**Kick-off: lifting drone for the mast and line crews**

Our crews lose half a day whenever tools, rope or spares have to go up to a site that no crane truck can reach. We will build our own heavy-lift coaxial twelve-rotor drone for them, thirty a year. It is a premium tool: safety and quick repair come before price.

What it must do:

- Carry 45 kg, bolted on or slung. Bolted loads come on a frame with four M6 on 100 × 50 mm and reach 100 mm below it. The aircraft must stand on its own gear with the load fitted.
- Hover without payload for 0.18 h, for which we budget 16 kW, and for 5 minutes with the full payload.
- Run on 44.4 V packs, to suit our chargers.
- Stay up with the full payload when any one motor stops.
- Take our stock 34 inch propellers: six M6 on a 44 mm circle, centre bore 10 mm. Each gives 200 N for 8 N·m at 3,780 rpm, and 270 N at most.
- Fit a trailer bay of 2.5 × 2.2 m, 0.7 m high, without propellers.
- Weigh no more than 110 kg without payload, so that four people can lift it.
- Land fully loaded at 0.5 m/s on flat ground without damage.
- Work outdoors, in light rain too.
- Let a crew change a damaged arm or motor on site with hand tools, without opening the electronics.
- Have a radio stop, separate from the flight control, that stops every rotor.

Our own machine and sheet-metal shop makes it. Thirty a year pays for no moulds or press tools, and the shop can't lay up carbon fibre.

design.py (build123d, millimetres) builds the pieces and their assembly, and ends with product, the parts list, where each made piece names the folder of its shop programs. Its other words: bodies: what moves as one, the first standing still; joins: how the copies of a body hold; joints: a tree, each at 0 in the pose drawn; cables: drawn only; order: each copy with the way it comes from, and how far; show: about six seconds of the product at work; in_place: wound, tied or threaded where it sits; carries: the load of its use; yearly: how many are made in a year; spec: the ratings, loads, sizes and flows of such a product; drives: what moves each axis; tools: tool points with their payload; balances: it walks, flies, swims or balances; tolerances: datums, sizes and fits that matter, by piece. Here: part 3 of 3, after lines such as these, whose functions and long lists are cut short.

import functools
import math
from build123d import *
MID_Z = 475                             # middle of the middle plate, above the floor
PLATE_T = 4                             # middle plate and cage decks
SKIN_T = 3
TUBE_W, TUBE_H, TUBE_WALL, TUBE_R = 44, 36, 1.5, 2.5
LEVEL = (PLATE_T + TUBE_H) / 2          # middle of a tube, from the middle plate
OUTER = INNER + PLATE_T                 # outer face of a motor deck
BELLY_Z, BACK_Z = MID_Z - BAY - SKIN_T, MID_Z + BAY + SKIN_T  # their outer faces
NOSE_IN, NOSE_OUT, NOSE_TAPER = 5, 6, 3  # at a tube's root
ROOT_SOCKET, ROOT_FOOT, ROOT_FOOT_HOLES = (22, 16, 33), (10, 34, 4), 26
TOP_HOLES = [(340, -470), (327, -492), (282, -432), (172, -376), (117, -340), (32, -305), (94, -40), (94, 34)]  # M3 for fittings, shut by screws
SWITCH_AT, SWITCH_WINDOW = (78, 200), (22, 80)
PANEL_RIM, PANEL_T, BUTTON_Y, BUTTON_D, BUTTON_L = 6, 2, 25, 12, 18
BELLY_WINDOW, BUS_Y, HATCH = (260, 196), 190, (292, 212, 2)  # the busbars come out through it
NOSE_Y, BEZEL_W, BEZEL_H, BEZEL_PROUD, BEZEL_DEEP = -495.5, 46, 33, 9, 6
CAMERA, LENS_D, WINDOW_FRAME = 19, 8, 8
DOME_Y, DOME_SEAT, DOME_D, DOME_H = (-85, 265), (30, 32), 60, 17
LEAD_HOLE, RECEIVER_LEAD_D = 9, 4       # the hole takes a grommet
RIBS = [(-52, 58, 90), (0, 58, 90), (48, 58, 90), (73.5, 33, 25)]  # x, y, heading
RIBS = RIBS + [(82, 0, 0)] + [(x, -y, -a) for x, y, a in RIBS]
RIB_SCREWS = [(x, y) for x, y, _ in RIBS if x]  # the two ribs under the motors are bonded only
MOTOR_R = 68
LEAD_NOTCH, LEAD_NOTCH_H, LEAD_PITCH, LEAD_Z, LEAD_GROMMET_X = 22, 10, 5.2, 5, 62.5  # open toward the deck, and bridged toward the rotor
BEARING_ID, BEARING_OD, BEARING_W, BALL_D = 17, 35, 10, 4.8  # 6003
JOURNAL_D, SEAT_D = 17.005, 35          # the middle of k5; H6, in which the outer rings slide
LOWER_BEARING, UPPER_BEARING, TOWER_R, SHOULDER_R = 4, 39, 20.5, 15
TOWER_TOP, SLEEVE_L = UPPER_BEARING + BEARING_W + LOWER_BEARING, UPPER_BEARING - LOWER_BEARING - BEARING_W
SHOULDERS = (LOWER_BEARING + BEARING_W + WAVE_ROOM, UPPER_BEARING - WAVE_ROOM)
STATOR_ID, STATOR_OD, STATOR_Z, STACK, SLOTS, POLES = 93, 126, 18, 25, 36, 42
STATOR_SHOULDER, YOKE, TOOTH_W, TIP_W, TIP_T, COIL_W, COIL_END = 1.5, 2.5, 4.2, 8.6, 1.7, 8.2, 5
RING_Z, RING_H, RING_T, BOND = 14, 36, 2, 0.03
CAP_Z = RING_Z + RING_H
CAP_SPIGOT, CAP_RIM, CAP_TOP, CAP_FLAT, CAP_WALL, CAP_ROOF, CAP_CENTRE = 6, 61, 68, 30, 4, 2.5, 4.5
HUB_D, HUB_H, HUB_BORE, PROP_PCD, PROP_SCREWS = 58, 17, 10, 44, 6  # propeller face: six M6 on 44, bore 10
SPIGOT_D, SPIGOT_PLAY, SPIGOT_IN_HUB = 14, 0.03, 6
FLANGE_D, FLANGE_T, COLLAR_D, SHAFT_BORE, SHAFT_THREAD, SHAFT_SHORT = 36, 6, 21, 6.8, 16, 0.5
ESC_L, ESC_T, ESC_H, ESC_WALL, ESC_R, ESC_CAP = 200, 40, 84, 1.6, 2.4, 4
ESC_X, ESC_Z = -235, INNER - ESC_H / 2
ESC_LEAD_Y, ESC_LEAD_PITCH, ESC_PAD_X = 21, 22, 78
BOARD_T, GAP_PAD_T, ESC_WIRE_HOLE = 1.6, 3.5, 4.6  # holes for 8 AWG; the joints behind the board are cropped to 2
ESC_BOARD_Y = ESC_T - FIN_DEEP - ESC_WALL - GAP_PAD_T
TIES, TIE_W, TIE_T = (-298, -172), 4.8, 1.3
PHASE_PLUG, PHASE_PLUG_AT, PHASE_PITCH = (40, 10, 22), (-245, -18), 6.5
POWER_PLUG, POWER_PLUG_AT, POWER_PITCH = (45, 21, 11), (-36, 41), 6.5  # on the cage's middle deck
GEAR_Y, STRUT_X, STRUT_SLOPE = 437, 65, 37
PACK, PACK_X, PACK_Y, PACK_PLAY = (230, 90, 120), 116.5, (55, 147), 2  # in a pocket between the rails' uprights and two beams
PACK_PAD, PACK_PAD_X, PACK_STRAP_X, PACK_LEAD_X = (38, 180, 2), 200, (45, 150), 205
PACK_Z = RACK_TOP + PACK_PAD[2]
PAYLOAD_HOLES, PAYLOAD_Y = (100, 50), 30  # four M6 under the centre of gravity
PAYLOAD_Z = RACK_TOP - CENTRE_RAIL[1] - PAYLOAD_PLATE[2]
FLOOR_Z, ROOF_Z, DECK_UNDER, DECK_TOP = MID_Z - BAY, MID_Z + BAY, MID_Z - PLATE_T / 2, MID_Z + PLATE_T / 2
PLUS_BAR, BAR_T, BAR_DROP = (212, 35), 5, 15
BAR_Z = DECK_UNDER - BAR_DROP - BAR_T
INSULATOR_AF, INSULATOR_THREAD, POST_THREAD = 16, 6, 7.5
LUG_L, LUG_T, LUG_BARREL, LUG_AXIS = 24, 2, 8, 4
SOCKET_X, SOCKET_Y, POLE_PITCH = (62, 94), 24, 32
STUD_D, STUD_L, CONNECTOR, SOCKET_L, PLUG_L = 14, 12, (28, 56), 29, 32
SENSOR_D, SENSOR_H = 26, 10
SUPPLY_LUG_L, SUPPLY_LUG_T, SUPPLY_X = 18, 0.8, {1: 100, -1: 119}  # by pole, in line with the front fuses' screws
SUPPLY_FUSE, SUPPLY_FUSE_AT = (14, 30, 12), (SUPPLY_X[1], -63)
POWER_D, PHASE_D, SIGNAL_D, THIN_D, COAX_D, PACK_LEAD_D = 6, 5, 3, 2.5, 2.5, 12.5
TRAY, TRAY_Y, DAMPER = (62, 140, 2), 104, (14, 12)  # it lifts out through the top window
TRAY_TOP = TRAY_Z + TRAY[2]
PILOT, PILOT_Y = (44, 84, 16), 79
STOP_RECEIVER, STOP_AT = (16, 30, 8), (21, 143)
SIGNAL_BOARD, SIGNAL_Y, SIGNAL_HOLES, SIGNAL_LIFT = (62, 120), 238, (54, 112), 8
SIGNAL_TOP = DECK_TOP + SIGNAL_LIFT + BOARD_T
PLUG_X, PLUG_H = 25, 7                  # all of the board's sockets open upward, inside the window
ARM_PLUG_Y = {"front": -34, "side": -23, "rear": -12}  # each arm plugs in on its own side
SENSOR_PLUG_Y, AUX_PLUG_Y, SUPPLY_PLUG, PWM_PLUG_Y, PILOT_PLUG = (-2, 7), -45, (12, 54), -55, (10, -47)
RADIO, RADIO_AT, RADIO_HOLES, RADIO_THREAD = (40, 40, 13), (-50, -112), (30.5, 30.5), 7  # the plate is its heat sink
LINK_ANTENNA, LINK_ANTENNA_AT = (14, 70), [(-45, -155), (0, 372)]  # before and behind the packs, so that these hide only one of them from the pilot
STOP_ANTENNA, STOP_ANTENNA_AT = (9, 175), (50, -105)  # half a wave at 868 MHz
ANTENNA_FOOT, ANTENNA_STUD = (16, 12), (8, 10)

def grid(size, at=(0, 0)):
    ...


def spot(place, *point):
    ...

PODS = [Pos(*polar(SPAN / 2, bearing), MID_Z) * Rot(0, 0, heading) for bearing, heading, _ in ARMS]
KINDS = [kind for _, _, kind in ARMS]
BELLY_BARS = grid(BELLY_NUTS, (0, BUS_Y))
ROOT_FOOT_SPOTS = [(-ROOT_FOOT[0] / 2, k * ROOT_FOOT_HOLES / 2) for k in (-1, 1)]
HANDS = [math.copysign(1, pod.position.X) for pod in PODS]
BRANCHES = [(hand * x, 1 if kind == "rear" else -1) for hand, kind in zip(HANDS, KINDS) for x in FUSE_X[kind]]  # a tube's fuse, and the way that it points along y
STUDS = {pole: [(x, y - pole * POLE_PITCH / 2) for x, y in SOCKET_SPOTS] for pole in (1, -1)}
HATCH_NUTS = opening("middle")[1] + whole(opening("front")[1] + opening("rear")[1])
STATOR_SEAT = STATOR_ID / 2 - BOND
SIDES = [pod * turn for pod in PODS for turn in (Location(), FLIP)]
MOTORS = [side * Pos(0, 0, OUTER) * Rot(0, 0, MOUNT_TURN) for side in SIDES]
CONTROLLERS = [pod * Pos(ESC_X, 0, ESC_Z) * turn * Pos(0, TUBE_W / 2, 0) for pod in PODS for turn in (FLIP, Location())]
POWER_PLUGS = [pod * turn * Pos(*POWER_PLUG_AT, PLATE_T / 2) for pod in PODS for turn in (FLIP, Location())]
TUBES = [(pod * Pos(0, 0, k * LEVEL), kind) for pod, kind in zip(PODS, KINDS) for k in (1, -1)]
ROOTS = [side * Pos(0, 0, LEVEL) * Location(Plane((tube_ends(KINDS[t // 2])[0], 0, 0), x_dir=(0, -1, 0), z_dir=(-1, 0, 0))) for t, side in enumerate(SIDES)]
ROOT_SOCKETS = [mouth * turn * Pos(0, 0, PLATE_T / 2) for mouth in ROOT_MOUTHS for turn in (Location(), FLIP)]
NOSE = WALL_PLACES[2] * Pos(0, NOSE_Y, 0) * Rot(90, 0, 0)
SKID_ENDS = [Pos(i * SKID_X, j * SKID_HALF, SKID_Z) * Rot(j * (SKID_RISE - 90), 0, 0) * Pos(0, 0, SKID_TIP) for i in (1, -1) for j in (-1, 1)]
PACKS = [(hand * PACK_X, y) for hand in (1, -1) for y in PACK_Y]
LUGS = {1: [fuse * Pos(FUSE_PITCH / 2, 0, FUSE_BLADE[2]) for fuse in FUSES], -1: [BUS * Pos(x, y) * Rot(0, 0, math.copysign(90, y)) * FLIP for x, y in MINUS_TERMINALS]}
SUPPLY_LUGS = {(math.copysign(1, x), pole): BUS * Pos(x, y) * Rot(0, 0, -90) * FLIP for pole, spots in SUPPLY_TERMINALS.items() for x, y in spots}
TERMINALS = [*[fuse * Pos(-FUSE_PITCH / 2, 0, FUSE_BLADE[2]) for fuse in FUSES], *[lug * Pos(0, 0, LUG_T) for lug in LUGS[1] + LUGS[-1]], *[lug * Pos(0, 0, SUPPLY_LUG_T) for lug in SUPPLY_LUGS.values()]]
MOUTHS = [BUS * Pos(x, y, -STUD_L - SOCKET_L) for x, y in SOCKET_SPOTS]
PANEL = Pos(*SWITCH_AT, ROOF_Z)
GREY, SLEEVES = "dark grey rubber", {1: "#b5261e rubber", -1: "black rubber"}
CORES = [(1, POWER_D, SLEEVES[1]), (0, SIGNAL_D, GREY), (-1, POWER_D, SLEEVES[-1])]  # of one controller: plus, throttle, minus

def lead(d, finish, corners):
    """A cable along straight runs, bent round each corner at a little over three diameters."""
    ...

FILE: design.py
def onto_pad(place, end, z):
    """From a pad of a controller's board to the bend in front of its cap."""
    return [spot(place, end * ESC_PAD_X, ESC_BOARD_Y - BOARD_T, z), spot(place, end * (ESC_PAD_X + 6), ESC_LEAD_Y, z)]


def plug_pin(arm, side, pole, x):
    """A point in line with a pin of the plug in the cage: plus is the inner one, minus the outer, the throttle lies between."""
    return spot(POWER_PLUGS[2 * arm + (side > 0)], x, -pole * POWER_PITCH, POWER_PLUG[2] / 2)


def controller_tail(arm, side, pole, d, finish):
    """From the controller's board round the middle deck's edge to the plug."""
    drive, end = 2 * arm + (side > 0), -POWER_PLUG[0] / 2
    return lead(d, finish, [*onto_pad(CONTROLLERS[drive], 1, pole * ESC_LEAD_PITCH), spot(CONTROLLERS[drive], ESC_L / 2 + 13, ESC_LEAD_Y, pole * ESC_LEAD_PITCH),
                            spot(POWER_PLUGS[drive], end - 43, 9 - 8 * pole, POWER_PLUG[2] / 2), plug_pin(arm, side, pole, end - 18), plug_pin(arm, side, pole, end)])


def arm_lead(arm, side, pole, d, finish):
    """From the plug in the cage back into one tube, and down it to the root: plus, throttle and minus lie one over the other all the way."""
    tube, turn, z = 2 * arm + (side < 0), 28 - 8 * pole, LEVEL + pole * POWER_PITCH
    return lead(d, finish, [plug_pin(arm, side, pole, POWER_PLUG[0] / 2), plug_pin(arm, side, pole, turn - POWER_PLUG_AT[0]),
                            spot(SIDES[tube], turn, 0, z), spot(ROOTS[tube], 0, pole * POWER_PITCH, -NOSE_IN)])


def from_root(tube, pole, run):
    """Out of a root socket, and so far straight on: at the back, or for a side arm toward the busbars."""
    place, z = ROOT_SOCKETS[tube], TUBE_H / 2 + pole * POWER_PITCH
    if KINDS[tube // 2] != "side":
        return [spot(place, -ROOT_SOCKET[0] - v, 0, z) for v in (0, run)]
    return [spot(place, 5 - ROOT_SOCKET[0], 0, z) + Vector(0, ROOT_SOCKET[1] / 2 + v) for v in (0, run)]


def handed(hand, corners):
    """Corners of a run on the right, as (x, y, height over the middle plate), for either hand."""
    return [(hand * x, y, MID_Z + z) for x, y, z in corners]


def power_lead(tube, pole):
    """From a root socket to its lug: plus to a fuse, minus to the frame beside it."""
    kind, lower, z = KINDS[tube // 2], tube % 2, LEVEL + pole * POWER_PITCH
    lane = (19, 7)[lower]
    run, corners, before = {
        ("front", 0): (22, [(lane, -335, z), (lane, -275, z), (lane, -175, z - 2 * LEVEL), (lane, 24, z - 2 * LEVEL)], 14 + 19 * (1 + pole)),
        ("front", 1): (22, [(lane, -335, -z), (lane, 30, -z)], 14 + 19 * (1 + pole)),
        ("side", 0): (10, [], 14 + 12 * (1 + pole)),
        ("side", 1): (10, [], 14 + 12 * (1 + pole)),
        ("rear", 0): (14, [], 44 + 19 * (1 + pole)),
        ("rear", 1): (10, [], 22 + 19 * (1 + pole))}[kind, lower]
    return lead(POWER_D, SLEEVES[pole], [*from_root(tube, pole, run), *handed(HANDS[tube // 2], corners), *[spot(LUGS[pole][tube], LUG_L + v, 0, LUG_AXIS) for v in (before, 0)]])


def onto_board(x, y, z):
    """Down into a plug on the signal board."""
    return [(x, SIGNAL_Y + y, MID_Z + z), (x, SIGNAL_Y + y, SIGNAL_TOP + PLUG_H)]


def signal_lead(tube):
    kind, lower, hand, high = KINDS[tube // 2], tube % 2, HANDS[tube // 2], 29
    y, lane = ARM_PLUG_Y[kind] + (0.5 - lower) * (SIGNAL_D + 0.2) * (-1 if kind != "rear" else 1), {"front": 45, "side": 53, "rear": 45}[kind] + 4 * lower
    run, corners = {
        ("front", 0): (10, [(30, -344, LEVEL), (30, -200, LEVEL), (16, -60, LEVEL), (16, 10, LEVEL), (26, 36, LEVEL), (26, 70, 22), (lane, 110, high)]),
        ("front", 1): (10, [(34, -344, -LEVEL), (34, -275, -LEVEL), (34, -200, LEVEL), (20, -60, LEVEL), (20, 9, LEVEL), (30, 35, LEVEL), (30, 68, 22), (lane, 108, high)]),
        ("side", 0): (6, [(lane + 6, 30, 21), (lane + 6, 80, high), (lane, 120, high)]),
        ("side", 1): (6, [(50, 28, -LEVEL), (90, 30, -LEVEL), (110, 50, -12), (110, 80, 14), (lane, 130, high)]),
        ("rear", 0): (6, [(90, 335, LEVEL), (lane, 310, high)]),
        ("rear", 1): (6, [(78, 352, -12), (74, 312, 14), (lane, 280, high)])}[kind, lower]
    return lead(SIGNAL_D, GREY, [*from_root(tube, 0, run), *handed(hand, corners + [(lane, SIGNAL_Y + y, high)]), *onto_board(hand * PLUG_X, y, high)])

def phase_leads(arm, side, k):
    """Out of the controller's inner end and back to the plug on its fins; from there, sleeved, to the winding."""
    pod, drive = PODS[arm], 2 * arm + (side > 0)
    y, z, back = side * (TUBE_W / 2 + ESC_T + PHASE_PLUG[1] / 2), PHASE_PLUG_AT[1] + side * k * PHASE_PITCH, ESC_X - ESC_L / 2 - 20
    out, high = side * (TUBE_W / 2 + ESC_LEAD_Y + 32), -side * (OUTER + LEAD_Z)
    return [lead(PHASE_D, "black rubber", [*onto_pad(CONTROLLERS[drive], -1, k * ESC_LEAD_PITCH), spot(pod, back, side * (TUBE_W / 2 + ESC_LEAD_Y), ESC_Z + side * k * ESC_LEAD_PITCH),
                                          spot(pod, back, out, (ESC_Z + side * k * ESC_LEAD_PITCH + z) / 2 - 6), spot(pod, TIES[0] + 10, y + side, z), spot(pod, PHASE_PLUG_AT[0] - PHASE_PLUG[0] / 2, y, z)]),
            lead(PHASE_D, "white rubber", [spot(pod, PHASE_PLUG_AT[0] + PHASE_PLUG[0] / 2, y, z), spot(pod, -200, y, z), spot(pod, -116 + 3 * k, y + side * (8 - 8.5 * k), high),
                                          spot(MOTORS[drive], 86, -LEAD_PITCH * k, LEAD_Z), spot(MOTORS[drive], STATOR_ID / 2 + YOKE + 6, -LEAD_PITCH * k, LEAD_Z)])]


def pack_lead(k, pole):
    """A pack's pair of leads runs side by side to its plug: the front packs to the inner sockets."""
    start = spot(MOUTHS[k], 0, -pole * POLE_PITCH / 2, -PLUG_L)
    x, y, z = math.copysign(PACK_LEAD_X, start.X), PACKS[k][1] - pole * POLE_PITCH / 2, (305, 335)[k % 2]
    return lead(PACK_LEAD_D, SLEEVES[pole], [start, (start.X, start.Y, z), (x, y, z), (x, y, PACK_Z + PACK[2])])


def supply_leads(hand):
    """From the busbars to one of the signal board's converters; plus passes its fuse first."""
    plus, minus = (spot(SUPPLY_LUGS[hand, pole], SUPPLY_LUG_L, 0, 2) for pole in (1, -1))
    x, y, under, high = SUPPLY_FUSE_AT[0], BUS_Y + SUPPLY_FUSE_AT[1], -(PLATE_T + SUPPLY_FUSE[2]) / 2, 36
    inlet = lambda pole: [*handed(hand, [(60, SIGNAL_Y + SUPPLY_PLUG[1] - 1.3 * pole, high)]), *onto_board(hand * SUPPLY_PLUG[0], SUPPLY_PLUG[1] - 1.3 * pole, high)]
    low = minus.Z - MID_Z
    return [lead(THIN_D, SLEEVES[1], [plus, plus - Vector(0, 7), *handed(hand, [(x, y + SUPPLY_FUSE[1] / 2 + v, under) for v in (7, 0)])]),
            lead(THIN_D, SLEEVES[1], [*handed(hand, [(x, y - SUPPLY_FUSE[1] / 2, under), (x, 88, under), (x, 88, -under), (x, 270, -under)]), *inlet(1)]),
            lead(THIN_D, SLEEVES[-1], [minus, *handed(hand, [(SUPPLY_X[-1], 142, low), (135, 142, low), (135, 142, 12), (106, 200, 12), (106, 272, 12)]), *inlet(-1)])]


def sensor_lead(k):
    (x, y), hand, high = STUDS[-1][k], math.copysign(1, STUDS[-1][k][0]), 35
    outer, z = k % 2, BAR_Z - STUD_L + SENSOR_H / 2 - MID_Z
    turn, plug_y = 258 - 5 * outer, SENSOR_PLUG_Y[1 - outer]
    return lead(THIN_D, GREY, [*handed(hand, [(abs(x), BUS_Y + y + SENSOR_D / 2, z), (abs(x), turn, z), (132, turn, z), (132, turn, high), (50, SIGNAL_Y + plug_y, high)]),
                               *onto_board(hand * PLUG_X, plug_y, high)])


def from_camera(x):
    return [(x, NOSE_Y + CAMERA, NOSE.position.Z), (x, -380, NOSE.position.Z), (x - 5, -280, MID_Z + 8)]


def avionics_leads():
    low, top, arch = TRAY_TOP + 6, TRAY_TOP + PILOT[2], 46
    under_roof, in_spine, rear = ROOF_Z - 15, ROOF_Z + 17, PILOT_Y + PILOT[1] / 2 - 6
    return [
        *[lead(d, GREY, [(x, rear, top), (x, rear, MID_Z + arch), *onto_board(x, y, arch)])
          for d, x, y in ((1.5, 0, PWM_PLUG_Y), (3.5, -PILOT_PLUG[0], PILOT_PLUG[1]), (3.5, *PILOT_PLUG))],
        lead(3.5, GREY, [(*STOP_AT, TRAY_TOP + STOP_RECEIVER[2]), (*STOP_AT, MID_Z + 36), *onto_board(PLUG_X, AUX_PLUG_Y, 36)]),
        lead(RECEIVER_LEAD_D, GREY, [(0, DOME_Y[0], BACK_Z + DOME_SEAT[0]), (0, DOME_Y[0], under_roof), (0, PILOT_Y - PILOT[1] / 2, under_roof)]),
        lead(RECEIVER_LEAD_D, GREY, [(0, DOME_Y[1], BACK_Z + DOME_SEAT[1]), (0, DOME_Y[1], in_spine), (0, PILOT_Y, in_spine), (0, PILOT_Y, top)]),
        lead(THIN_D, GREY, [*from_camera(4), (-1, 8, MID_Z + 8), (-1, 108, MID_Z + 7), (-40, 108, MID_Z + 8), (-40, 170, MID_Z + 9), (-41, SIGNAL_Y + AUX_PLUG_Y, MID_Z + 29), *onto_board(-PLUG_X, AUX_PLUG_Y, 29)]),
        lead(THIN_D, GREY, [spot(PANEL, 0, BUTTON_Y, SKIN_T - BUTTON_L), (SWITCH_AT[0], SWITCH_AT[1] + BUTTON_Y, MID_Z + 12), (SWITCH_AT[0] - 16, rear, MID_Z + 12), (40, rear, low), (PILOT[0] / 2, rear, low)])]


def radio_leads():
    """To the radio from the flight controller and the camera, and the coaxial leads of the three antennas."""
    over, under, high, stop = MID_Z + 8, MID_Z - 12, MID_Z + 28, TRAY_TOP + STOP_RECEIVER[2] / 2
    onto_radio = lambda i, j, z: [(RADIO_AT[0] + 12 * i, RADIO_AT[1] + 12 * j, level) for level in (z, FLOOR_Z + RADIO[2])]
    from_antenna = lambda at, z: [(*at, BELLY_Z + ANTENNA_STUD[1]), (*at, z)]
    return [
        lead(3, GREY, [(-9, PILOT_Y - PILOT[1] / 2, high), (-9, -45, high), *onto_radio(1, 1, high)]),
        lead(3, GREY, [*from_camera(0), (-5, -160, over), *onto_radio(1, -1, over)]),
        lead(COAX_D, SLEEVES[-1], [*from_antenna(LINK_ANTENNA_AT[0], under), *onto_radio(-1, -1, under)]),
        lead(COAX_D, SLEEVES[-1], [*from_antenna(LINK_ANTENNA_AT[1], over), (-52, 300, over), (-52, 100, over), (-9, 100, over), (-9, -40, over), *onto_radio(-1, 1, over)]),
        lead(COAX_D, SLEEVES[-1], [*from_antenna(STOP_ANTENNA_AT, over), (9, -40, over), (9, 100, over), (44, 100, over), (44, STOP_AT[1], stop), (STOP_AT[0] + STOP_RECEIVER[0] / 2, STOP_AT[1], stop)])]


# ================================================================ the product
def copies(name, first, count=1):
    return [f"{name}-{first + k + 1}" for k in range(count)]


def one(name, k=0):
    return f"{name}-{k + 1}"


def put(names, way=(0, 0, 1), travel=40, place=Location()):
    way = spot(place, *way) - place.position
    return {"put": [names] if isinstance(names, str) else names, "from": [round(v, 6) for v in way], "travel": travel}


def made(name, material, finish):
    return {name: {"folder": name.lower().replace(" ", "_"), "material": material, "finish": finish}}


def bought(name, what, finish=None, material=None, grams=None, **more):
    return {name: {key: value for key, value in dict(bought=what, finish=finish, material=material, grams=grams, **more).items() if value}}


def thread(male, d, pitch, start, end):
    return {"male": male, "d": d, "pitch": pitch, "from": [0, 0, start], "to": [0, 0, end]}


def tapped(spots, d, pitch, deep):
    return [{"male": False, "d": d, "pitch": pitch, "from": [*at, 0], "to": [*at, deep]} for at in spots]


UP, DOWN = (0, 0, 1), (0, 0, -1)
DRIVES = [f"{where} {level}" for where in ("front left", "left", "rear left", "rear right", "right", "front right") for level in ("upper", "lower")]
SPINS = [1 if k // 2 % 2 == 0 else -1 for k in range(12)]  # about each motor's own axis: the two of a pair turn against each other
WALL_NAMES = ["Front wall", "Ear wall", "Waist wall", "Flank wall", "Shoulder wall", "Tail wall"]
TUBE_NAMES = [one(f"{kind.capitalize()} arm tube", [t[1] for t in TUBES[:k]].count(kind)) for k, (_, kind) in enumerate(TUBES)]
ROOT_INSERTS = [one(f"{'Short' if kind == 'front' else 'Long'} root insert", [t[1] == "front" for t in TUBES[:k]].count(kind == "front")) for k, (_, kind) in enumerate(TUBES)]


def rotor(m):
    return [*(one(name, m) for name in ("Bell cap", "Rotor ring", "Rotor magnets", "Motor shaft", "Propeller hub", "Shaft retainer", "Retainer screw, thread lock", "Bearing spacer")),
            *copies("Hub screw, thread lock", 4 * m, 4), *copies("Bearing inner ring", 2 * m, 2)]


def grommets(cap):
    return copies("Phase grommet", cap // 2 * 3, 3) if cap % 2 else copies("Power grommet", cap, 2) + [one("Signal grommet", cap // 2)]


def drive_groups(m):
    """A motor on its deck, and its controller."""
    at, case = MOTORS[m], CONTROLLERS[m]
    floating, locating = ([one("Bearing outer ring", 2 * m + k), one("Bearing inner ring", 2 * m + k)] for k in (m % 2, 1 - m % 2))
    return [
        {"group": f"bell {m}", "steps": [
            {"put": [one("Bell cap", m)]}, put(one("Rotor ring", m), DOWN, 15, at), put(one("Rotor magnets", m), DOWN, 40, at), put(one("Motor shaft", m), DOWN, 65, at),
            put(one("Propeller hub", m), UP, 15, at), put(copies("Hub screw, thread lock", 4 * m, 4), UP, 35, at)]},
        {"group": f"motor {m}", "steps": [
            {"put": [one("Motor base", m)]}, put(one("Wave spring", m), UP, 25), put(floating, UP, 20), put(one("Bearing spacer", m), DOWN, 50), put(one("Support ring", m), DOWN, 25),
            put(locating, DOWN, 25), put(one("Circlip", m), DOWN, 15), put(one("Lead grommet", m), DOWN, 15, at),
            put([one("Stator core", m), one("Stator winding", m)], UP, 50, at), put(f"@bell {m}", UP, 55, at), put(one("Shaft retainer", m), DOWN, 15, at),
            put(one("Retainer screw, thread lock", m), DOWN, 25, at), put(one("Motor deck", m), DOWN, 10, at), put(copies("Motor screw, thread lock", 4 * m, 4), DOWN, 20, at)]},
        {"group": f"controller {m}", "steps": [
            {"put": [one("Controller case", m)]}, put(one("Controller board", m), (1, 0, 0), ESC_L, case), {"put": [one("Thermal filler", m)], "in_place": "poured"},
            *[put(names, (way, 0, 0), 15, case) for k, way in enumerate((1, -1)) for names in (one("Controller cap", 2 * m + k), grommets(2 * m + k), copies("Controller screw", 4 * m + 2 * k, 2))],
            put(one("Phase plug", m), (0, 1, 0), 10, case)]}]


def arm_groups(a):
    pod, upper, lower, screws = PODS[a], 2 * a, 2 * a + 1, len(RIB_SCREWS)
    return [
        *drive_groups(upper), *drive_groups(lower),
        *[{"group": f"tube {t}", "steps": [{"put": [TUBE_NAMES[t]]}, put(one("Tip insert", t), (1, 0, 0), 75, pod), put(ROOT_INSERTS[t], (-1, 0, 0), 205, pod),
                                           put(one("Tube grommet", t), (1, 0, 0), 15, pod), *[put(one(name, t), (-1, 0, 0), 30, pod) for name in ("Root nose", "Root plug")]]} for t in (upper, lower)],
        {"group": f"arm {a}", "steps": [
            {"put": [one("Middle deck", a)]}, put(one("Power plug", upper), DOWN, 15), put(one("Power plug", lower), UP, 15),
            put(copies("Cage rib", len(RIBS) * a, len(RIBS)), UP, 45), put(f"@tube {upper}", UP), put(f"@tube {lower}", DOWN),
            put(f"@motor {upper}", UP), put(copies("Rib screw, thread lock", screws * upper, screws), UP, 15), put(f"@motor {lower}", DOWN), put(copies("Rib screw, thread lock", screws * lower, screws), DOWN, 15),
            put(copies("Cage bolt", 6 * a, 6), UP, 100), put(copies("Cage nut", 6 * a, 6), DOWN, 15),
            put(f"@controller {upper}", (0, -1, 0), 50, pod), put(f"@controller {lower}", (0, 1, 0), 50, pod)]}]


def gear_frame(k):
    """Two struts with their cross tubes, flanges and eyes, welded flat in a jig."""
    return {"group": f"gear frame {k}", "steps": [
        {"put": [one("Strut", 2 * k)]}, put([one("Upper cross tube", k), one("Lower cross tube", k)], (-1, 0, 0), 30), put(one("Strut", 2 * k + 1), (-1, 0, 0), 40),
        put(copies("Gear flange", 2 * k, 2), UP, 20), put(copies("Sling eye", 2 * k, 2), DOWN, 20)]}


def walls_on(level):
    return put([("Lower nose wall-1", "Upper nose wall-1")[level], *[name for wall in WALL_NAMES for name in copies(wall, 2 * level, 2)]], DOWN, 45)


LAMINATE, CARBON, CARBON_LOOK = "phenolic laminate", "#302b29 plastic", "#302b29 anodised"
BLACK, RED, SILVER, NYLON, POWDER = "#17181a anodised", "#b4503e anodised", "aluminium", "#1d1e20 plastic", "#1f252a paint"
STATOR = "wound outrunner motor stator 126 x 25, 36 slots, 120 rpm/V, 100 A"
ROOT_POLES = "two floating poles of 100 A lasting and 150 A burst, and two signal pins"
BEARING = "sealed ball bearing 6003-2RS, clearance C3, 17 x 35 x 10"

product = {
    "name": "Heavy-lift coaxial twelve-rotor drone",
    "yearly": 30,
    "pieces": {name: piece for entry in [
        *[made(name, "aluminium 6061-T6", CARBON_LOOK) for name in ("Bottom plate", "Middle plate", "Top plate")],
        *[made(name, LAMINATE, CARBON) for name in ("Front end plate", "Rear end plate", "Belly hatch", "Front hatch", "Middle hatch", "Rear hatch", "Avionics tray")],
        *[made(f"{kind} arm tube", "aluminium 6063-T6", "#33373b anodised") for kind in ("Front", "Side", "Rear")],
        *[made(name, "PA12", NYLON) for name in ("Lower nose wall", "Upper nose wall", *WALL_NAMES, "Nose bezel", "Front spine", "Rear spine", "Switch panel", "Root nose")],
        *[made(name, "aluminium 6061-T6", SILVER) for name in ("Tip insert", "Short root insert", "Long root insert", "Body spacer", "Nut bar", "Short nut bar")],
        *[made(name, "aluminium 7075-T6", BLACK) for name in ("Motor deck", "Middle deck")],
        *[made(name, "aluminium 6061-T6", BLACK) for name in ("Cage rib", "Rack beam", "Payload plate")],
        made("Motor base", "aluminium 6061-T6", RED), made("Bell cap", "aluminium 6061-T6", RED), made("Propeller hub", "aluminium 7075-T6", SILVER), made("Bearing spacer", "aluminium 6061-T6", SILVER),
        made("Rotor ring", "mild steel S235", "#0e1013 paint"),
        *[made(name, "stainless steel 303", "stainless steel") for name in ("Motor shaft", "Shaft retainer")],
        made("Controller case", "aluminium 6063-T6", SILVER), made("Controller cap", "PA12", "#d5d6d6 plastic"), made("Controller board", "FR4", "green"),
        *[made(name, "structural steel S355", POWDER) for name in ("Skid", "Gear flange", "Upper cross tube", "Rack bush", "Sling eye")],
        *[made(name, "alloy steel 42CrMo4", POWDER) for name in ("Strut", "Lower cross tube", "Rack tube")],  # chrome-molybdenum aircraft tube: the gear is its own spring
        *[made(name, "aluminium 6061-T6", POWDER) for name in ("Right rail", "Left rail", "Centre rail", "Rack bar")],
        *[made(name, "rubber EPDM", "black rubber") for name in ("Battery pad", "Tube grommet", "Lead grommet")], made("Lid gasket", "foam", "black foam"),
        made("Plus busbar", "copper", "tin"), made("Minus busbar", "copper", "tin"), made("Signal board", "FR4", "green"),
        bought("Stator core", STATOR, "steel", "electrical steel M270-35A", 595), bought("Stator winding", STATOR, "copper", "copper", 360),
        bought("Rotor magnets", "outrunner motor rotor magnet set 132 x 27, 42 neodymium poles N45SH", "nickel", "steel", 180),
        bought("Bearing outer ring", BEARING, "steel", "bearing steel 100Cr6", 26), bought("Bearing inner ring", BEARING, "steel", "bearing steel 100Cr6", 13),
        bought("Circlip", "internal circlip DIN 472, 35 x 1.5", "blackened steel", "spring steel", 3.5, flexible=True),
        bought("Support ring", "support washer DIN 988, 25 x 35 x 2", "blackened steel", "spring steel", 7.3),
        bought("Wave spring", "bearing preload wave washer 28 x 34.5 x 0.4, 3.5 high when free, 90 N at 2", "blackened steel", "spring steel", 1, flexible=True),
        bought("Thermal filler", "thermal gap filler, two-part silicone, 3.5 W/mK, 19 ml", "grey rubber", "silicone", 51),
        bought("Power plug", "keyed plug and socket, two poles of 100 A lasting and 150 A burst, and two signal pins", "black plastic", "PA6", 22),
        bought("Root plug", f"keyed blind-mate plug, {ROOT_POLES}", "black plastic", "PA6", 12), bought("Root socket", f"keyed blind-mate socket, {ROOT_POLES}", "black plastic", "PA6", 20),
        bought("Tapped root socket", f"keyed blind-mate socket with M3 inserts, {ROOT_POLES}", "black plastic", "PA6", 21, threads=tapped(ROOT_FOOT_SPOTS, 3, 0.5, ROOT_FOOT[2])),
        bought("Phase plug", "keyed three-pole bullet plug and socket, 150 A", "white plastic", "PA6", 25),
        *[bought(f"{kind} grommet", f"cable grommet, bore {d}, for a hole of {LEAD_HOLE}", "black rubber", "rubber EPDM", 0.4) for kind, d in (("Power", POWER_D), ("Signal", SIGNAL_D), ("Phase", PHASE_D), ("Receiver", RECEIVER_LEAD_D))],
        bought("Cable tie", "cable tie 4.8 x 500, black, weatherproof", "black plastic", "PA6", 3, flexible=True),
        bought("Lead tie", "cable tie 2.5 x 100, black, weatherproof", "black plastic", "PA6", 0.3, flexible=True),
        bought("Hanger", "spacer sleeve 5.3 x 10 x 15", SILVER, "aluminium 6061-T6", 2.3),
        bought("Rack strap", "hook-and-loop strap 25 x 250", "#2b3238 fabric", "fabric", 5, flexible=True),
        bought("Battery strap", "hook-and-loop strap 25 x 900", "black fabric", "fabric", 20, flexible=True),
        bought("Skid plug", "tube end plug for 20 x 1.5", "dark grey rubber", "rubber EPDM", 4),
        bought("Battery pack", "lithium polymer battery 12S 44.4 V 21 Ah 25C, with 300 A fuse, protection monitor and thermistor", "#24262b plastic", "PVC", 5000),
        bought("Branch fuse", "bolt-down fuse 125 A 80 V, breaks 10 kA, M5 at 30", "#2f6fc0 plastic", "PBT-GF30", 8),
        bought("Supply fuse", "blade fuse 2 A 80 V in an in-line holder", "black plastic", "PA6", 6),
        bought("Battery socket", "keyed touch-proof anti-spark busbar socket, two hollow poles of 300 A lasting and 500 A burst", "#d9641e plastic", "PA6", 90),
        bought("Battery plug", "keyed touch-proof anti-spark plug with press-to-release latches, two poles of 300 A lasting and 500 A burst", "black plastic", "PA6", 90),
        bought("Current sensor", "Hall current sensor 400 A, 5 V, 15 bore", "black plastic", "PBT-GF30", 14),
        *[bought(name, f"standoff insulator M{d}, {INSULATOR_AF} x {high}", "#7a2a20 plastic", "bakelite", grams, threads=[thread(False, d, pitch, 0, deep), thread(False, d, pitch, high, high - deep)])
          for name, d, pitch, high, deep, grams in (("Busbar insulator", 4, 0.7, BAR_DROP, INSULATOR_THREAD, 7), ("Fuse post", 5, 0.8, BAR_DROP + BAR_T, POST_THREAD, 10))],
        bought("Ring lug", "crimp ring terminal 10 mm2, M5", "tin", "copper", 4.5), bought("Supply lug", "crimp ring terminal 1 mm2, M5", "tin", "copper", 1.5),
        bought("Spring washer", "serrated conical safety washer 6.4 x 10 x 0.7", "zinc steel", "spring steel", 0.3),
        bought("Terminal washer", "conical spring washer DIN 6796, 5.3 x 11 x 1.2", "zinc steel", "spring steel", 0.7),
        bought("Tray damper", "hollow damper ball 14 x 12, M3, 0.4 N/mm each way", "#2f6fc0 rubber", "silicone", 2, threads=[thread(True, 3, 0.5, 0, -6), thread(False, 3, 0.5, DAMPER[1], DAMPER[1] - 5)]),
        bought("Board pillar", "hexagon standoff M3 x 8, male and female", "brass", "brass C360", 1.6, threads=[thread(True, 3, 0.5, 0, -6), thread(False, 3, 0.5, SIGNAL_LIFT, SIGNAL_LIFT - 6)]),
        bought("Flight controller", "flight controller 5 V 3 W, two supply inputs, 14 PWM outputs, three IMU sensors and barometer", "#d9641e plastic", "ABS", 75),
        bought("Radio link", "radio and video link 5 V 4 W, 14 channels, 5.8 GHz, two antenna ports, cooled through its base", BLACK, "aluminium 6061-T6", 55, threads=tapped(grid(RADIO_HOLES), 3, 0.5, RADIO_THREAD)),
        *[bought(name, f"{kind}, through-hole mount M8, with coaxial lead and plug", "black plastic", "ASA", grams, threads=[thread(True, ANTENNA_STUD[0], 0.75, 0, ANTENNA_STUD[1])])
          for name, kind, grams in (("Link antenna", "omnidirectional antenna 5.8 GHz", 16), ("Stop antenna", "half-wave dipole antenna 868 MHz", 24))],
        bought("Stop receiver", "flight termination radio receiver 868 MHz, 5 V 0.3 W, antenna port, two stop outputs and one for ready", "#b5261e plastic", "ABS", 6),
        bought("Satellite receiver", "RTK GNSS receiver for moving-baseline heading, with compass, 5 V 0.5 W", "#8d8480 plastic", "ASA", 35),
        bought("Pilot camera", "camera 19 x 19, 5 V 1 W", "black plastic", "ABS", 9),
        bought("Arming switch", "sealed push button switch 12 mm, IP67, gold contacts", "black plastic", "PA6", 6, threads=[thread(True, BUTTON_D, 0.75, 0, -BUTTON_L)]),
        bought("Switch nut", "ISO4035 M12x0.75", "nickel"), bought("Antenna nut, thread lock", "ISO4035 M8x0.75", "nickel"),
        bought("Hatch nut", "CLINCH M3", "zinc steel"), bought("Socket nut", "CLINCH M6", "zinc steel"),
        *[bought(name, size, "blackened steel") for name, size in (
            ("Spacer screw, thread lock", "ISO4762 M5x20"), ("Cage bolt", "ISO4762 M5x95"), ("Root bolt", "ISO4762 M5x95"), ("Rail bolt", "ISO4762 M5x30"),
            ("Beam bolt", "ISO4762 M5x16"), ("Hanger bolt", "ISO4762 M5x35"), ("Blanking screw, thread lock", "ISO7380 M3x4"),
            ("Cage nut", "ISO7040 M5"), ("Root nut", "ISO7040 M5"), ("Rail nut", "ISO7040 M5"), ("Washer", "ISO7089 M5"))],
        *[bought(name, size, "stainless steel") for name, size in (
            ("Motor screw, thread lock", "ISO4762 M6x16"), ("Hub screw, thread lock", "ISO4762 M4x25"), ("Retainer screw, thread lock", "ISO7380 M8x16"), ("Rib screw, thread lock", "ISO7380 M3x10"),
            ("Controller screw", "TAPPING 2.9x9.5"), ("Spine screw", "TAPPING 2.9x13"), ("Cover screw, thread lock", "ISO7380 M4x12"),
            ("Terminal screw", "ISO4762 M5x10"), ("Post screw, thread lock", "ISO7380 M5x10"), ("Socket screw", "ISO4762 M6x25"), ("Busbar screw, thread lock", "ISO7380 M4x10"),
            ("Insulator screw, thread lock", "ISO7380 M4x8"), ("Tray screw, thread lock", "ISO7380 M3x6"), ("Board screw, thread lock", "ISO7380 M3x6"),
            ("Foot screw, thread lock", "ISO7380 M3x12"), ("Hatch screw, thread lock", "ISO7380 M3x8"), ("Radio screw, thread lock", "ISO7380 M3x8"))],
        bought("Thumb nut, thread lock", "DIN466 M5", RED),
    ] for name, piece in entry.items()},
    "bodies": {"frame": ["Bottom plate-1"], **{f"{name} rotor": rotor(m) for m, name in enumerate(DRIVES)}},
    "joins": [
        # Epoxy.
        *[[one(a, m), one(b, m), "glue"] for m in range(12) for a, b in (("Stator core", "Motor base"), ("Rotor ring", "Bell cap"), ("Rotor magnets", "Rotor ring"))],
        *[[name, tube, "glue"] for t, tube in enumerate(TUBE_NAMES) for name in (one("Tip insert", t), ROOT_INSERTS[t], one("Root nose", t))],
        *[[one("Root plug", t), one("Root nose", t), "glue"] for t in range(12)],
        *[[one("Cage rib", k), one("Middle deck", k // len(RIBS)), "glue"] for k in range(6 * len(RIBS))],
        *[[name, "Top plate-1", "glue"] for name in ("Nut bar-1", "Short nut bar-1", "Switch panel-1")],
        *[[name, "Bottom plate-1", "glue"] for name in copies("Nut bar", 1, len(BELLY_BARS))],
        # Elastic polyurethane on primer closes the body into a box, with the spacers, and gauge blocks in the arms' ways, as its jig. It lies on the flanges, 0.5 thick; the webs' edges stay dry
        *[[wall, plate, "glue"] for level, outer in enumerate(("Bottom plate-1", "Top plate-1")) for wall in walls_on(level)["put"] for plate in (outer, "Middle plate-1")],
        # The filler is injected behind the board, and only clings. Caps, nose and front spine are set in silicone against the rain, and can be cut free
        *[[one("Thermal filler", m), one(name, m), "glue"] for m in range(12) for name in ("Controller board", "Controller case")],
        *[[one("Controller cap", k), one("Controller case", k // 2), "glue"] for k in range(24)],
        ["Front spine-1", "Top plate-1", "glue"], ["Nose bezel-1", "Upper nose wall-1", "glue"], ["Pilot camera-1", "Nose bezel-1", "glue"],
        # Double-sided foam tape, which is cut to change the unit
        *[[one(a, m), one(b, m // share), "glue"] for m in range(12) for a, b, share in (("Phase plug", "Controller case", 1), ("Power plug", "Middle deck", 2))],
        *[[one("Controller case", m), tube, "glue"] for m in range(12) for tube in TUBE_NAMES[m // 2 * 2:][:2]],
        *[[a, b, "glue"] for a, b in (("Satellite receiver-1", "Front spine-1"), ("Satellite receiver-2", "Rear spine-1"), ("Lid gasket-1", "Rear spine-1"))],
        *[[name, "Avionics tray-1", "glue"] for name in ("Flight controller-1", "Stop receiver-1")],
        *[[one("Current sensor", k), one("Battery socket", k), "glue"] for k in range(4)],
        *[[name, "Middle plate-1", "glue"] for name in copies("Supply fuse", 0, 2)],
        *[[one("Battery pad", k), rail, "glue"] for k, rail in enumerate(("Left rail-1", "Centre rail-1", "Right rail-1"))],
        # Only the inner rings are tight. The lowest outer ring lies between support ring and circlip, and is pressed upward by 80 N and the thrust; the highest floats on the wave spring.
        *[[one("Bearing inner ring", k), one("Motor shaft", k // 2), "press"] for k in range(24)],
        *[[name, "Bottom plate-1", "press"] for name in copies("Hatch nut", 0, len(HATCH_NUTS))],
        *[[one("Socket nut", k), ("Plus busbar-1", "Minus busbar-1")[k // 4], "press"] for k in range(8)],
        *[[one("Lead grommet", m), one("Motor base", m), "press"] for m in range(12)],
        *[[name, one("Controller cap", cap), "press"] for cap in range(24) for name in grommets(cap)],
        *[[one("Tube grommet", k), tube, "press"] for k, tube in enumerate(TUBE_NAMES)], ["Receiver grommet-1", "Top plate-1", "press"],
        *[[one("Skid plug", k), one("Skid", k // 2), "press"] for k in range(4)],
        *[[one("Battery plug", k), one("Battery socket", k), "snap"] for k in range(4)],
        # The gear and the rack are TIG welded.
        *[[one("Strut", k), name, "weld"] for k in range(4) for name in (one("Skid", k % 2), one("Gear flange", k), one("Upper cross tube", k // 2), one("Lower cross tube", k // 2))],
        *[[one("Lower cross tube", k // 2), name, "weld"] for k in range(4) for name in (one("Sling eye", k), one("Rack tube", k % 2))],
        *[[one("Rack bush", k), one("Rack tube", k // 2), "weld"] for k in range(4)],
        *[[bar, rail, "weld"] for bar in copies("Rack bar", 0, 2) for rail in ("Right rail-1", "Left rail-1", "Centre rail-1")],
        # Each tie draws both controllers against the arm between them, where their tape keeps them from creeping.
        *[[one("Cable tie", k), name, "tie"] for k in range(12) for name in copies("Controller case", k // 2 * 2, 2)],
        *[[one("Battery strap", k), name, "tie"] for k in range(4) for name in copies("Battery pack", k // 2 * 2, 2) + copies("Rack beam", 0, 2)],
        ["Rack strap-1", "Rack bar-1", "tie"]],
    "joints": [{"name": name, "type": "hinge", "on": "frame", "moves": f"{name} rotor", "at": list(spot(at, 0, 0, STATOR_Z)), "axis": [0, 0, 1 - m % 2 * 2]} for m, (name, at) in enumerate(zip(DRIVES, MOTORS))],
    # 0.08 N m/A: 100 A lasting, 150 A peak. A 34 inch propeller takes the lasting torque at 3780 rpm and gives 200 N, and 270 N on full packs; none is fitted.
    # In pairs they give 0.83 of that: 1.4 times the take-off weight of 142 kg with leads, propellers and payload, and 1.9 times on full packs.
    "drives": [{"joint": name, "by": [one("Stator core", m), one("Rotor magnets", m)], "rated": 8, "peak": 12, "speed": 25560} for m, name in enumerate(DRIVES)],
    # The payload is bolted under its plate, or slung from the four eyes.
    "tools": [{"on": "Payload plate-1", "at": [0, PAYLOAD_Y, PAYLOAD_Z], "payload_kg": 45}],
    "balances": True,
    # Main rail, 44.4 V, 1200 A lasting and 2000 A burst, for drives of 1200 A and 1800 A: four packs in parallel, each with its own 300 A fuse, 50 mm2 leads,
    #   current sensor and latching plug, which is the manual disconnect. Three packs carry the loaded hover, at 210 A each.
    #   Each motor has its own controller, which holds 150 A by its shunt, behind its own 125 A fuse on the plus bar: a pair of 8 AWG leads through a plug
    #   at the arm's root and one in the cage, and three of 10 AWG through a plug to the winding.
    # 5 V rails A and B, 3 A each: the signal board's two converters, each off the busbars through its own 2 A fuse. Either alone feeds the buffers, the stop receiver
    #   and the flight controller, and through that the radio link and both satellite receivers. Camera and current sensors hang on B, behind fuses of their own.
    # Throttle: flight controller, ribbon, the signal board's buffers, one signal lead to each controller.
    # Radio: the link has two antennas under the belly, the stop receiver one, each on a coaxial lead. The link lies on the bottom plate, on thermal paste.
    # Arming and stop: the flight controller reads the button on the ground only, and is armed by radio once the crew stands clear.
    #   The stop button is on a transmitter of its own. Either output of its receiver sets a latch that turns both buffers off, which stops all drives until the packs are pulled.
    #   The flight controller reads both latches and the receiver's ready line: without ready it does not arm, and in flight it lands.
    # Heading comes from the 350 between the two satellite receivers; their compasses serve only on the ground.
    # There are no brakes, encoders or fans: the controllers read back-EMF.
    "cables": [
        *[run(arm, side, *core) for arm in range(6) for side in (-1, 1) for core in CORES for run in (controller_tail, arm_lead)],
        *[cable for tube in range(12) for cable in (power_lead(tube, 1), power_lead(tube, -1), signal_lead(tube))],
        *[cable for arm in range(6) for side in (-1, 1) for k in (-1, 0, 1) for cable in phase_leads(arm, side, k)],
        *[cable for k in range(4) for cable in (pack_lead(k, 1), pack_lead(k, -1), sensor_lead(k))],
        *supply_leads(1), *supply_leads(-1), *avionics_leads(), *radio_leads()],
    "order": [
        gear_frame(0), gear_frame(1),
        {"group": "rack", "steps": [
            {"put": ["Rack bar-1"]}, put(["Right rail-1", "Left rail-1", "Centre rail-1"], (0, 1, 0)), put("Rack bar-2", (0, 1, 0)), put(copies("Battery pad", 0, 3) + copies("Rack beam", 0, 2)),
            put(copies("Beam bolt", 0, 4) + copies("Hanger bolt", 0, 4)), put(copies("Hanger", 0, 4), DOWN), put("Payload plate-1", DOWN),
            put(copies("Washer", 20, 8), DOWN, 15), put(copies("Rail nut", 4, 8), DOWN, 15)]},
        *[{"group": f"rack tube {k}", "steps": [{"put": [one("Rack tube", k)]}, put(copies("Rack bush", 2 * k, 2))]} for k in (0, 1)],
        {"group": "gear", "steps": [
            {"put": ["@gear frame 0"]}, put("@rack tube 0", (0, 1, 0)), put("@rack tube 1", (0, 1, 0)), put("@gear frame 1", (0, 1, 0)),
            *[put(one("Skid", k), (way, 0, -math.tan(math.radians(STRUT_SLOPE)))) for k, way in enumerate((1, -1))],
            *[put(one("Skid plug", k), UP, 20, place) for k, place in enumerate(SKID_ENDS)],
            put("@rack", UP, 60), put(copies("Washer", 16, 4)), put(copies("Rail bolt", 0, 4)), put(copies("Rail nut", 0, 4), DOWN, 15), {"put": ["Rack strap-1"], "in_place": "tied"}]},
        *[group for a in range(6) for group in arm_groups(a)],
        {"group": "nose", "steps": [{"put": ["Nose bezel-1"]}, put("Pilot camera-1", (0, 1, 0), 30)]},
        *[{"group": f"socket {k}", "steps": [{"put": [one("Battery socket", k)]}, put(one("Current sensor", k))]} for k in range(4)],
        *[{"group": f"{pole} bar", "steps": [{"put": [f"{pole.capitalize()} busbar-1"]}, put(copies("Socket nut", 4 * k, 4))]} for k, pole in enumerate(("plus", "minus"))],
        # The middle plate gets its sockets and leads on the bench.
        {"group": "middle plate", "steps": [
            {"put": ["Middle plate-1"]}, put(copies("Busbar insulator", 0, 6) + copies("Fuse post", 0, 12) + copies("Supply fuse", 0, 2), DOWN),
            put(copies("Insulator screw, thread lock", 0, 6) + copies("Post screw, thread lock", 0, 12) + copies("Tray damper", 0, 4) + copies("Board pillar", 0, 4)),
            put(copies("Tapped root socket", 0, 6)), put(copies("Root socket", 0, 6), DOWN), put(copies("Foot screw, thread lock", 0, 12), DOWN)]},
        {"group": "tray", "steps": [{"put": ["Avionics tray-1"]}, put(["Flight controller-1", "Stop receiver-1"])]},
        {"group": "lid", "steps": [{"put": ["Rear spine-1"]}, put("Satellite receiver-2"), put("Lid gasket-1", DOWN)]},
        {"group": "bottom plate", "steps": [{"put": ["Bottom plate-1"]}, put(copies("Nut bar", 1, 4) + copies("Hatch nut", 0, len(HATCH_NUTS))),
                                            put(copies("Link antenna", 0, 2) + ["Stop antenna-1"], DOWN), put(copies("Antenna nut, thread lock", 0, 3))]},
        # The body is built down from its top plate, and closed.
        {"put": ["Top plate-1"]}, put(["Switch panel-1", "Nut bar-1", "Short nut bar-1"], DOWN), put("Receiver grommet-1"),
        put(["Front spine-1", "Arming switch-1", "Front end plate-1", "Rear end plate-1", *copies("Blanking screw, thread lock", 0, 2 * len(TOP_HOLES))]),
        put(["Switch nut-1", *copies("Spine screw", 0, 3), *copies("Body spacer", 0, 16)], DOWN), put(["Satellite receiver-1", *copies("Washer", 0, 16)]), put(copies("Spacer screw, thread lock", 16, 16)),
        walls_on(1), put("@middle plate", DOWN, 90), walls_on(0), put("@bottom plate", DOWN, 60),
        # What follows goes in, and comes out again, with the body closed: each arm plugs itself in as it slides home.
        put("@plus bar", DOWN), put("@minus bar", DOWN), put(copies("Busbar screw, thread lock", 0, 6) + copies("Branch fuse", 0, 12) + copies("Supply lug", 0, 4), DOWN),
        *[{"put": [one("Ring lug", 12 + k) for k, (_, its) in enumerate(BRANCHES) if its == way], "path": [[0, -6 * way, 0], [0, 0, -40]]} for way in (1, -1)],
        *[put(copies(name, 0, count), DOWN) for name, count in (("Ring lug", 12), ("Terminal washer", len(TERMINALS)), ("Terminal screw", len(TERMINALS)))],
        *[put(f"@socket {k}", DOWN) for k in range(4)], put(copies("Spring washer", 0, 8), DOWN, 60), put(copies("Socket screw", 0, 8), DOWN, 60),
        {"put": ["Radio link-1"], "path": [[0, 0, 3], [0, 56, 0], [0, 0, -30]]}, put(copies("Radio screw, thread lock", 0, 4), DOWN, 15),
        *[put(f"@arm {a}", (1, 0, 0), 260, pod) for a, pod in enumerate(PODS)],
        put(copies("Root bolt", 0, 36), UP, 100), put(copies("Root nut", 0, 32) + copies("Thumb nut, thread lock", 0, 4), DOWN, 25),
        {"put": copies("Cable tie", 0, 12) + copies("Lead tie", 0, 24), "in_place": "tied"},
        put(["Belly hatch-1", "Middle hatch-1", *copies("Front hatch", 0, 2), *copies("Rear hatch", 0, 2)], DOWN),
        put(copies("Cover screw, thread lock", 4, 8) + copies("Hatch screw, thread lock", 0, len(HATCH_NUTS)), DOWN), put("@gear", DOWN, 60), put(copies("Spacer screw, thread lock", 0, 16), DOWN, 25),
        put("Signal board-1", UP, 100), put("@tray", UP, 100), put(copies("Tray screw, thread lock", 0, 4) + copies("Board screw, thread lock", 0, 4), UP, 100),
        put("@lid", UP, 60), put(copies("Cover screw, thread lock", 0, 4), UP, 80), put("@nose", (0, -1, 0), 100),
        *[{"put": copies("Battery pack", 2 * k, 2), "path": [[0, 0, 25], [hand * 500, 0, 0]]} for k, hand in enumerate((1, -1))],
        {"put": copies("Battery strap", 0, 4), "in_place": "tied"}, put(copies("Battery plug", 0, 4), DOWN, 25)],
    "show": [{"move": {name: spin * turns[spin * (1 - m % 2 * 2) > 0] * 360 for m, (name, spin) in enumerate(zip(DRIVES, SPINS))}, "seconds": 1.5, "steady": steady}
             for turns, steady in (((1, 1), False), ((4, 4), True), ((6, 8), True), ((10, 10), True))],
    # From bearings to stator and to magnets the fits add up to 0.2 off centre at the worst, of an air gap of 0.5.
    # Each bell is then balanced on its own shaft to ISO 21940 G 6.3, with putty under the cap
    "tolerances": {
        "Motor base": {"general": "ISO 2768-mK", "datums": [[STATOR_ID / 2 - 1, 0, 0], [0, 0, UPPER_BEARING + BEARING_W / 2]],
                       "features": [*[{"at": [0, 0, z + BEARING_W / 2], "size": "H6", "ra": 0.8} for z in (LOWER_BEARING, UPPER_BEARING)],
                                    {"at": [STATOR_SEAT, 0, STATOR_Z + STACK / 2], "size": "js7", "position": 0.04},
                                    *[{"at": [SHOULDER_R + 1, 0, z], "place": 0.05} for z in SHOULDERS]]},
        "Motor shaft": {"general": "ISO 2768-mK", "datums": [[FLANGE_D / 2 - 1, 0, CAP_TOP - CAP_CENTRE], [JOURNAL_D / 2, 0, UPPER_BEARING]],
                        "features": [{"at": [JOURNAL_D / 2, 0, UPPER_BEARING], "size": "js5", "ra": 0.8}, {"at": [(SPIGOT_D - SPIGOT_PLAY) / 2, 0, CAP_TOP], "size": "js7", "position": 0.03}]},
        "Bell cap": {"general": "ISO 2768-mK", "datums": [[FLANGE_D / 2, 0, CAP_TOP - CAP_CENTRE], [0, 0, CAP_TOP - 2]],
                     "features": [{"at": [0, 0, CAP_TOP - 2], "size": "H7"}, {"at": [MOTOR_R - RING_T - BOND, 0, CAP_Z - CAP_SPIGOT / 2], "size": "js7", "position": 0.04}]},
        "Rotor ring": {"general": "ISO 2768-mK", "datums": [[MOTOR_R - RING_T / 2, 0, RING_H], [MOTOR_R - RING_T, 0, RING_H / 2]],
                       "features": [{"at": [MOTOR_R - RING_T, 0, RING_H / 2], "size": "H7"}, {"at": [MOTOR_R, 0, RING_H / 2], "size": "js9", "position": 0.04}]},
        "Propeller hub": {"general": "ISO 2768-mK", "datums": [[HUB_D / 2 - 2, 0, 0], [0, 0, SPIGOT_IN_HUB / 2]],
                          "features": [{"at": [0, 0, SPIGOT_IN_HUB / 2], "size": "H7"}, {"at": [0, 0, HUB_H - 4], "size": "H8", "position": 0.04}]},
        "Bearing spacer": {"general": "ISO 2768-mK", "datums": [[COLLAR_D / 2 - 1, 0, 0]], "features": [{"at": [COLLAR_D / 2 - 1, 0, SLEEVE_L], "place": 0.05}]}},
    # The payload at 2.2 g, more than full thrust on full packs gives; on its plate at 3.8 g, for a landing at the flight controller's 0.5 m/s.
    "carries": [{"on": on, "newtons": newtons} for on, newtons in ((copies("Sling eye", 0, 4), 1000), (["Left rail-1", "Centre rail-1", "Right rail-1"], 1000), (["Payload plate-1"], 1700))],
    # Its 3.7 kWh hover it for eleven minutes unloaded, on 16 kW, and for six with the payload, on 28 kW.
    "spec": {"grams": 80000, "volts": 44.4, "watts": 16000, "run_hours": 0.18, "use": "outdoor", "rpm": 4260,
             "mates": [["Propeller hub-1", f"PCD {PROP_PCD}"]],
             "loads": [{"on": one("Propeller hub", m), "newtons": 270, "way": list(UP)} for m in (8, 9)]},
}
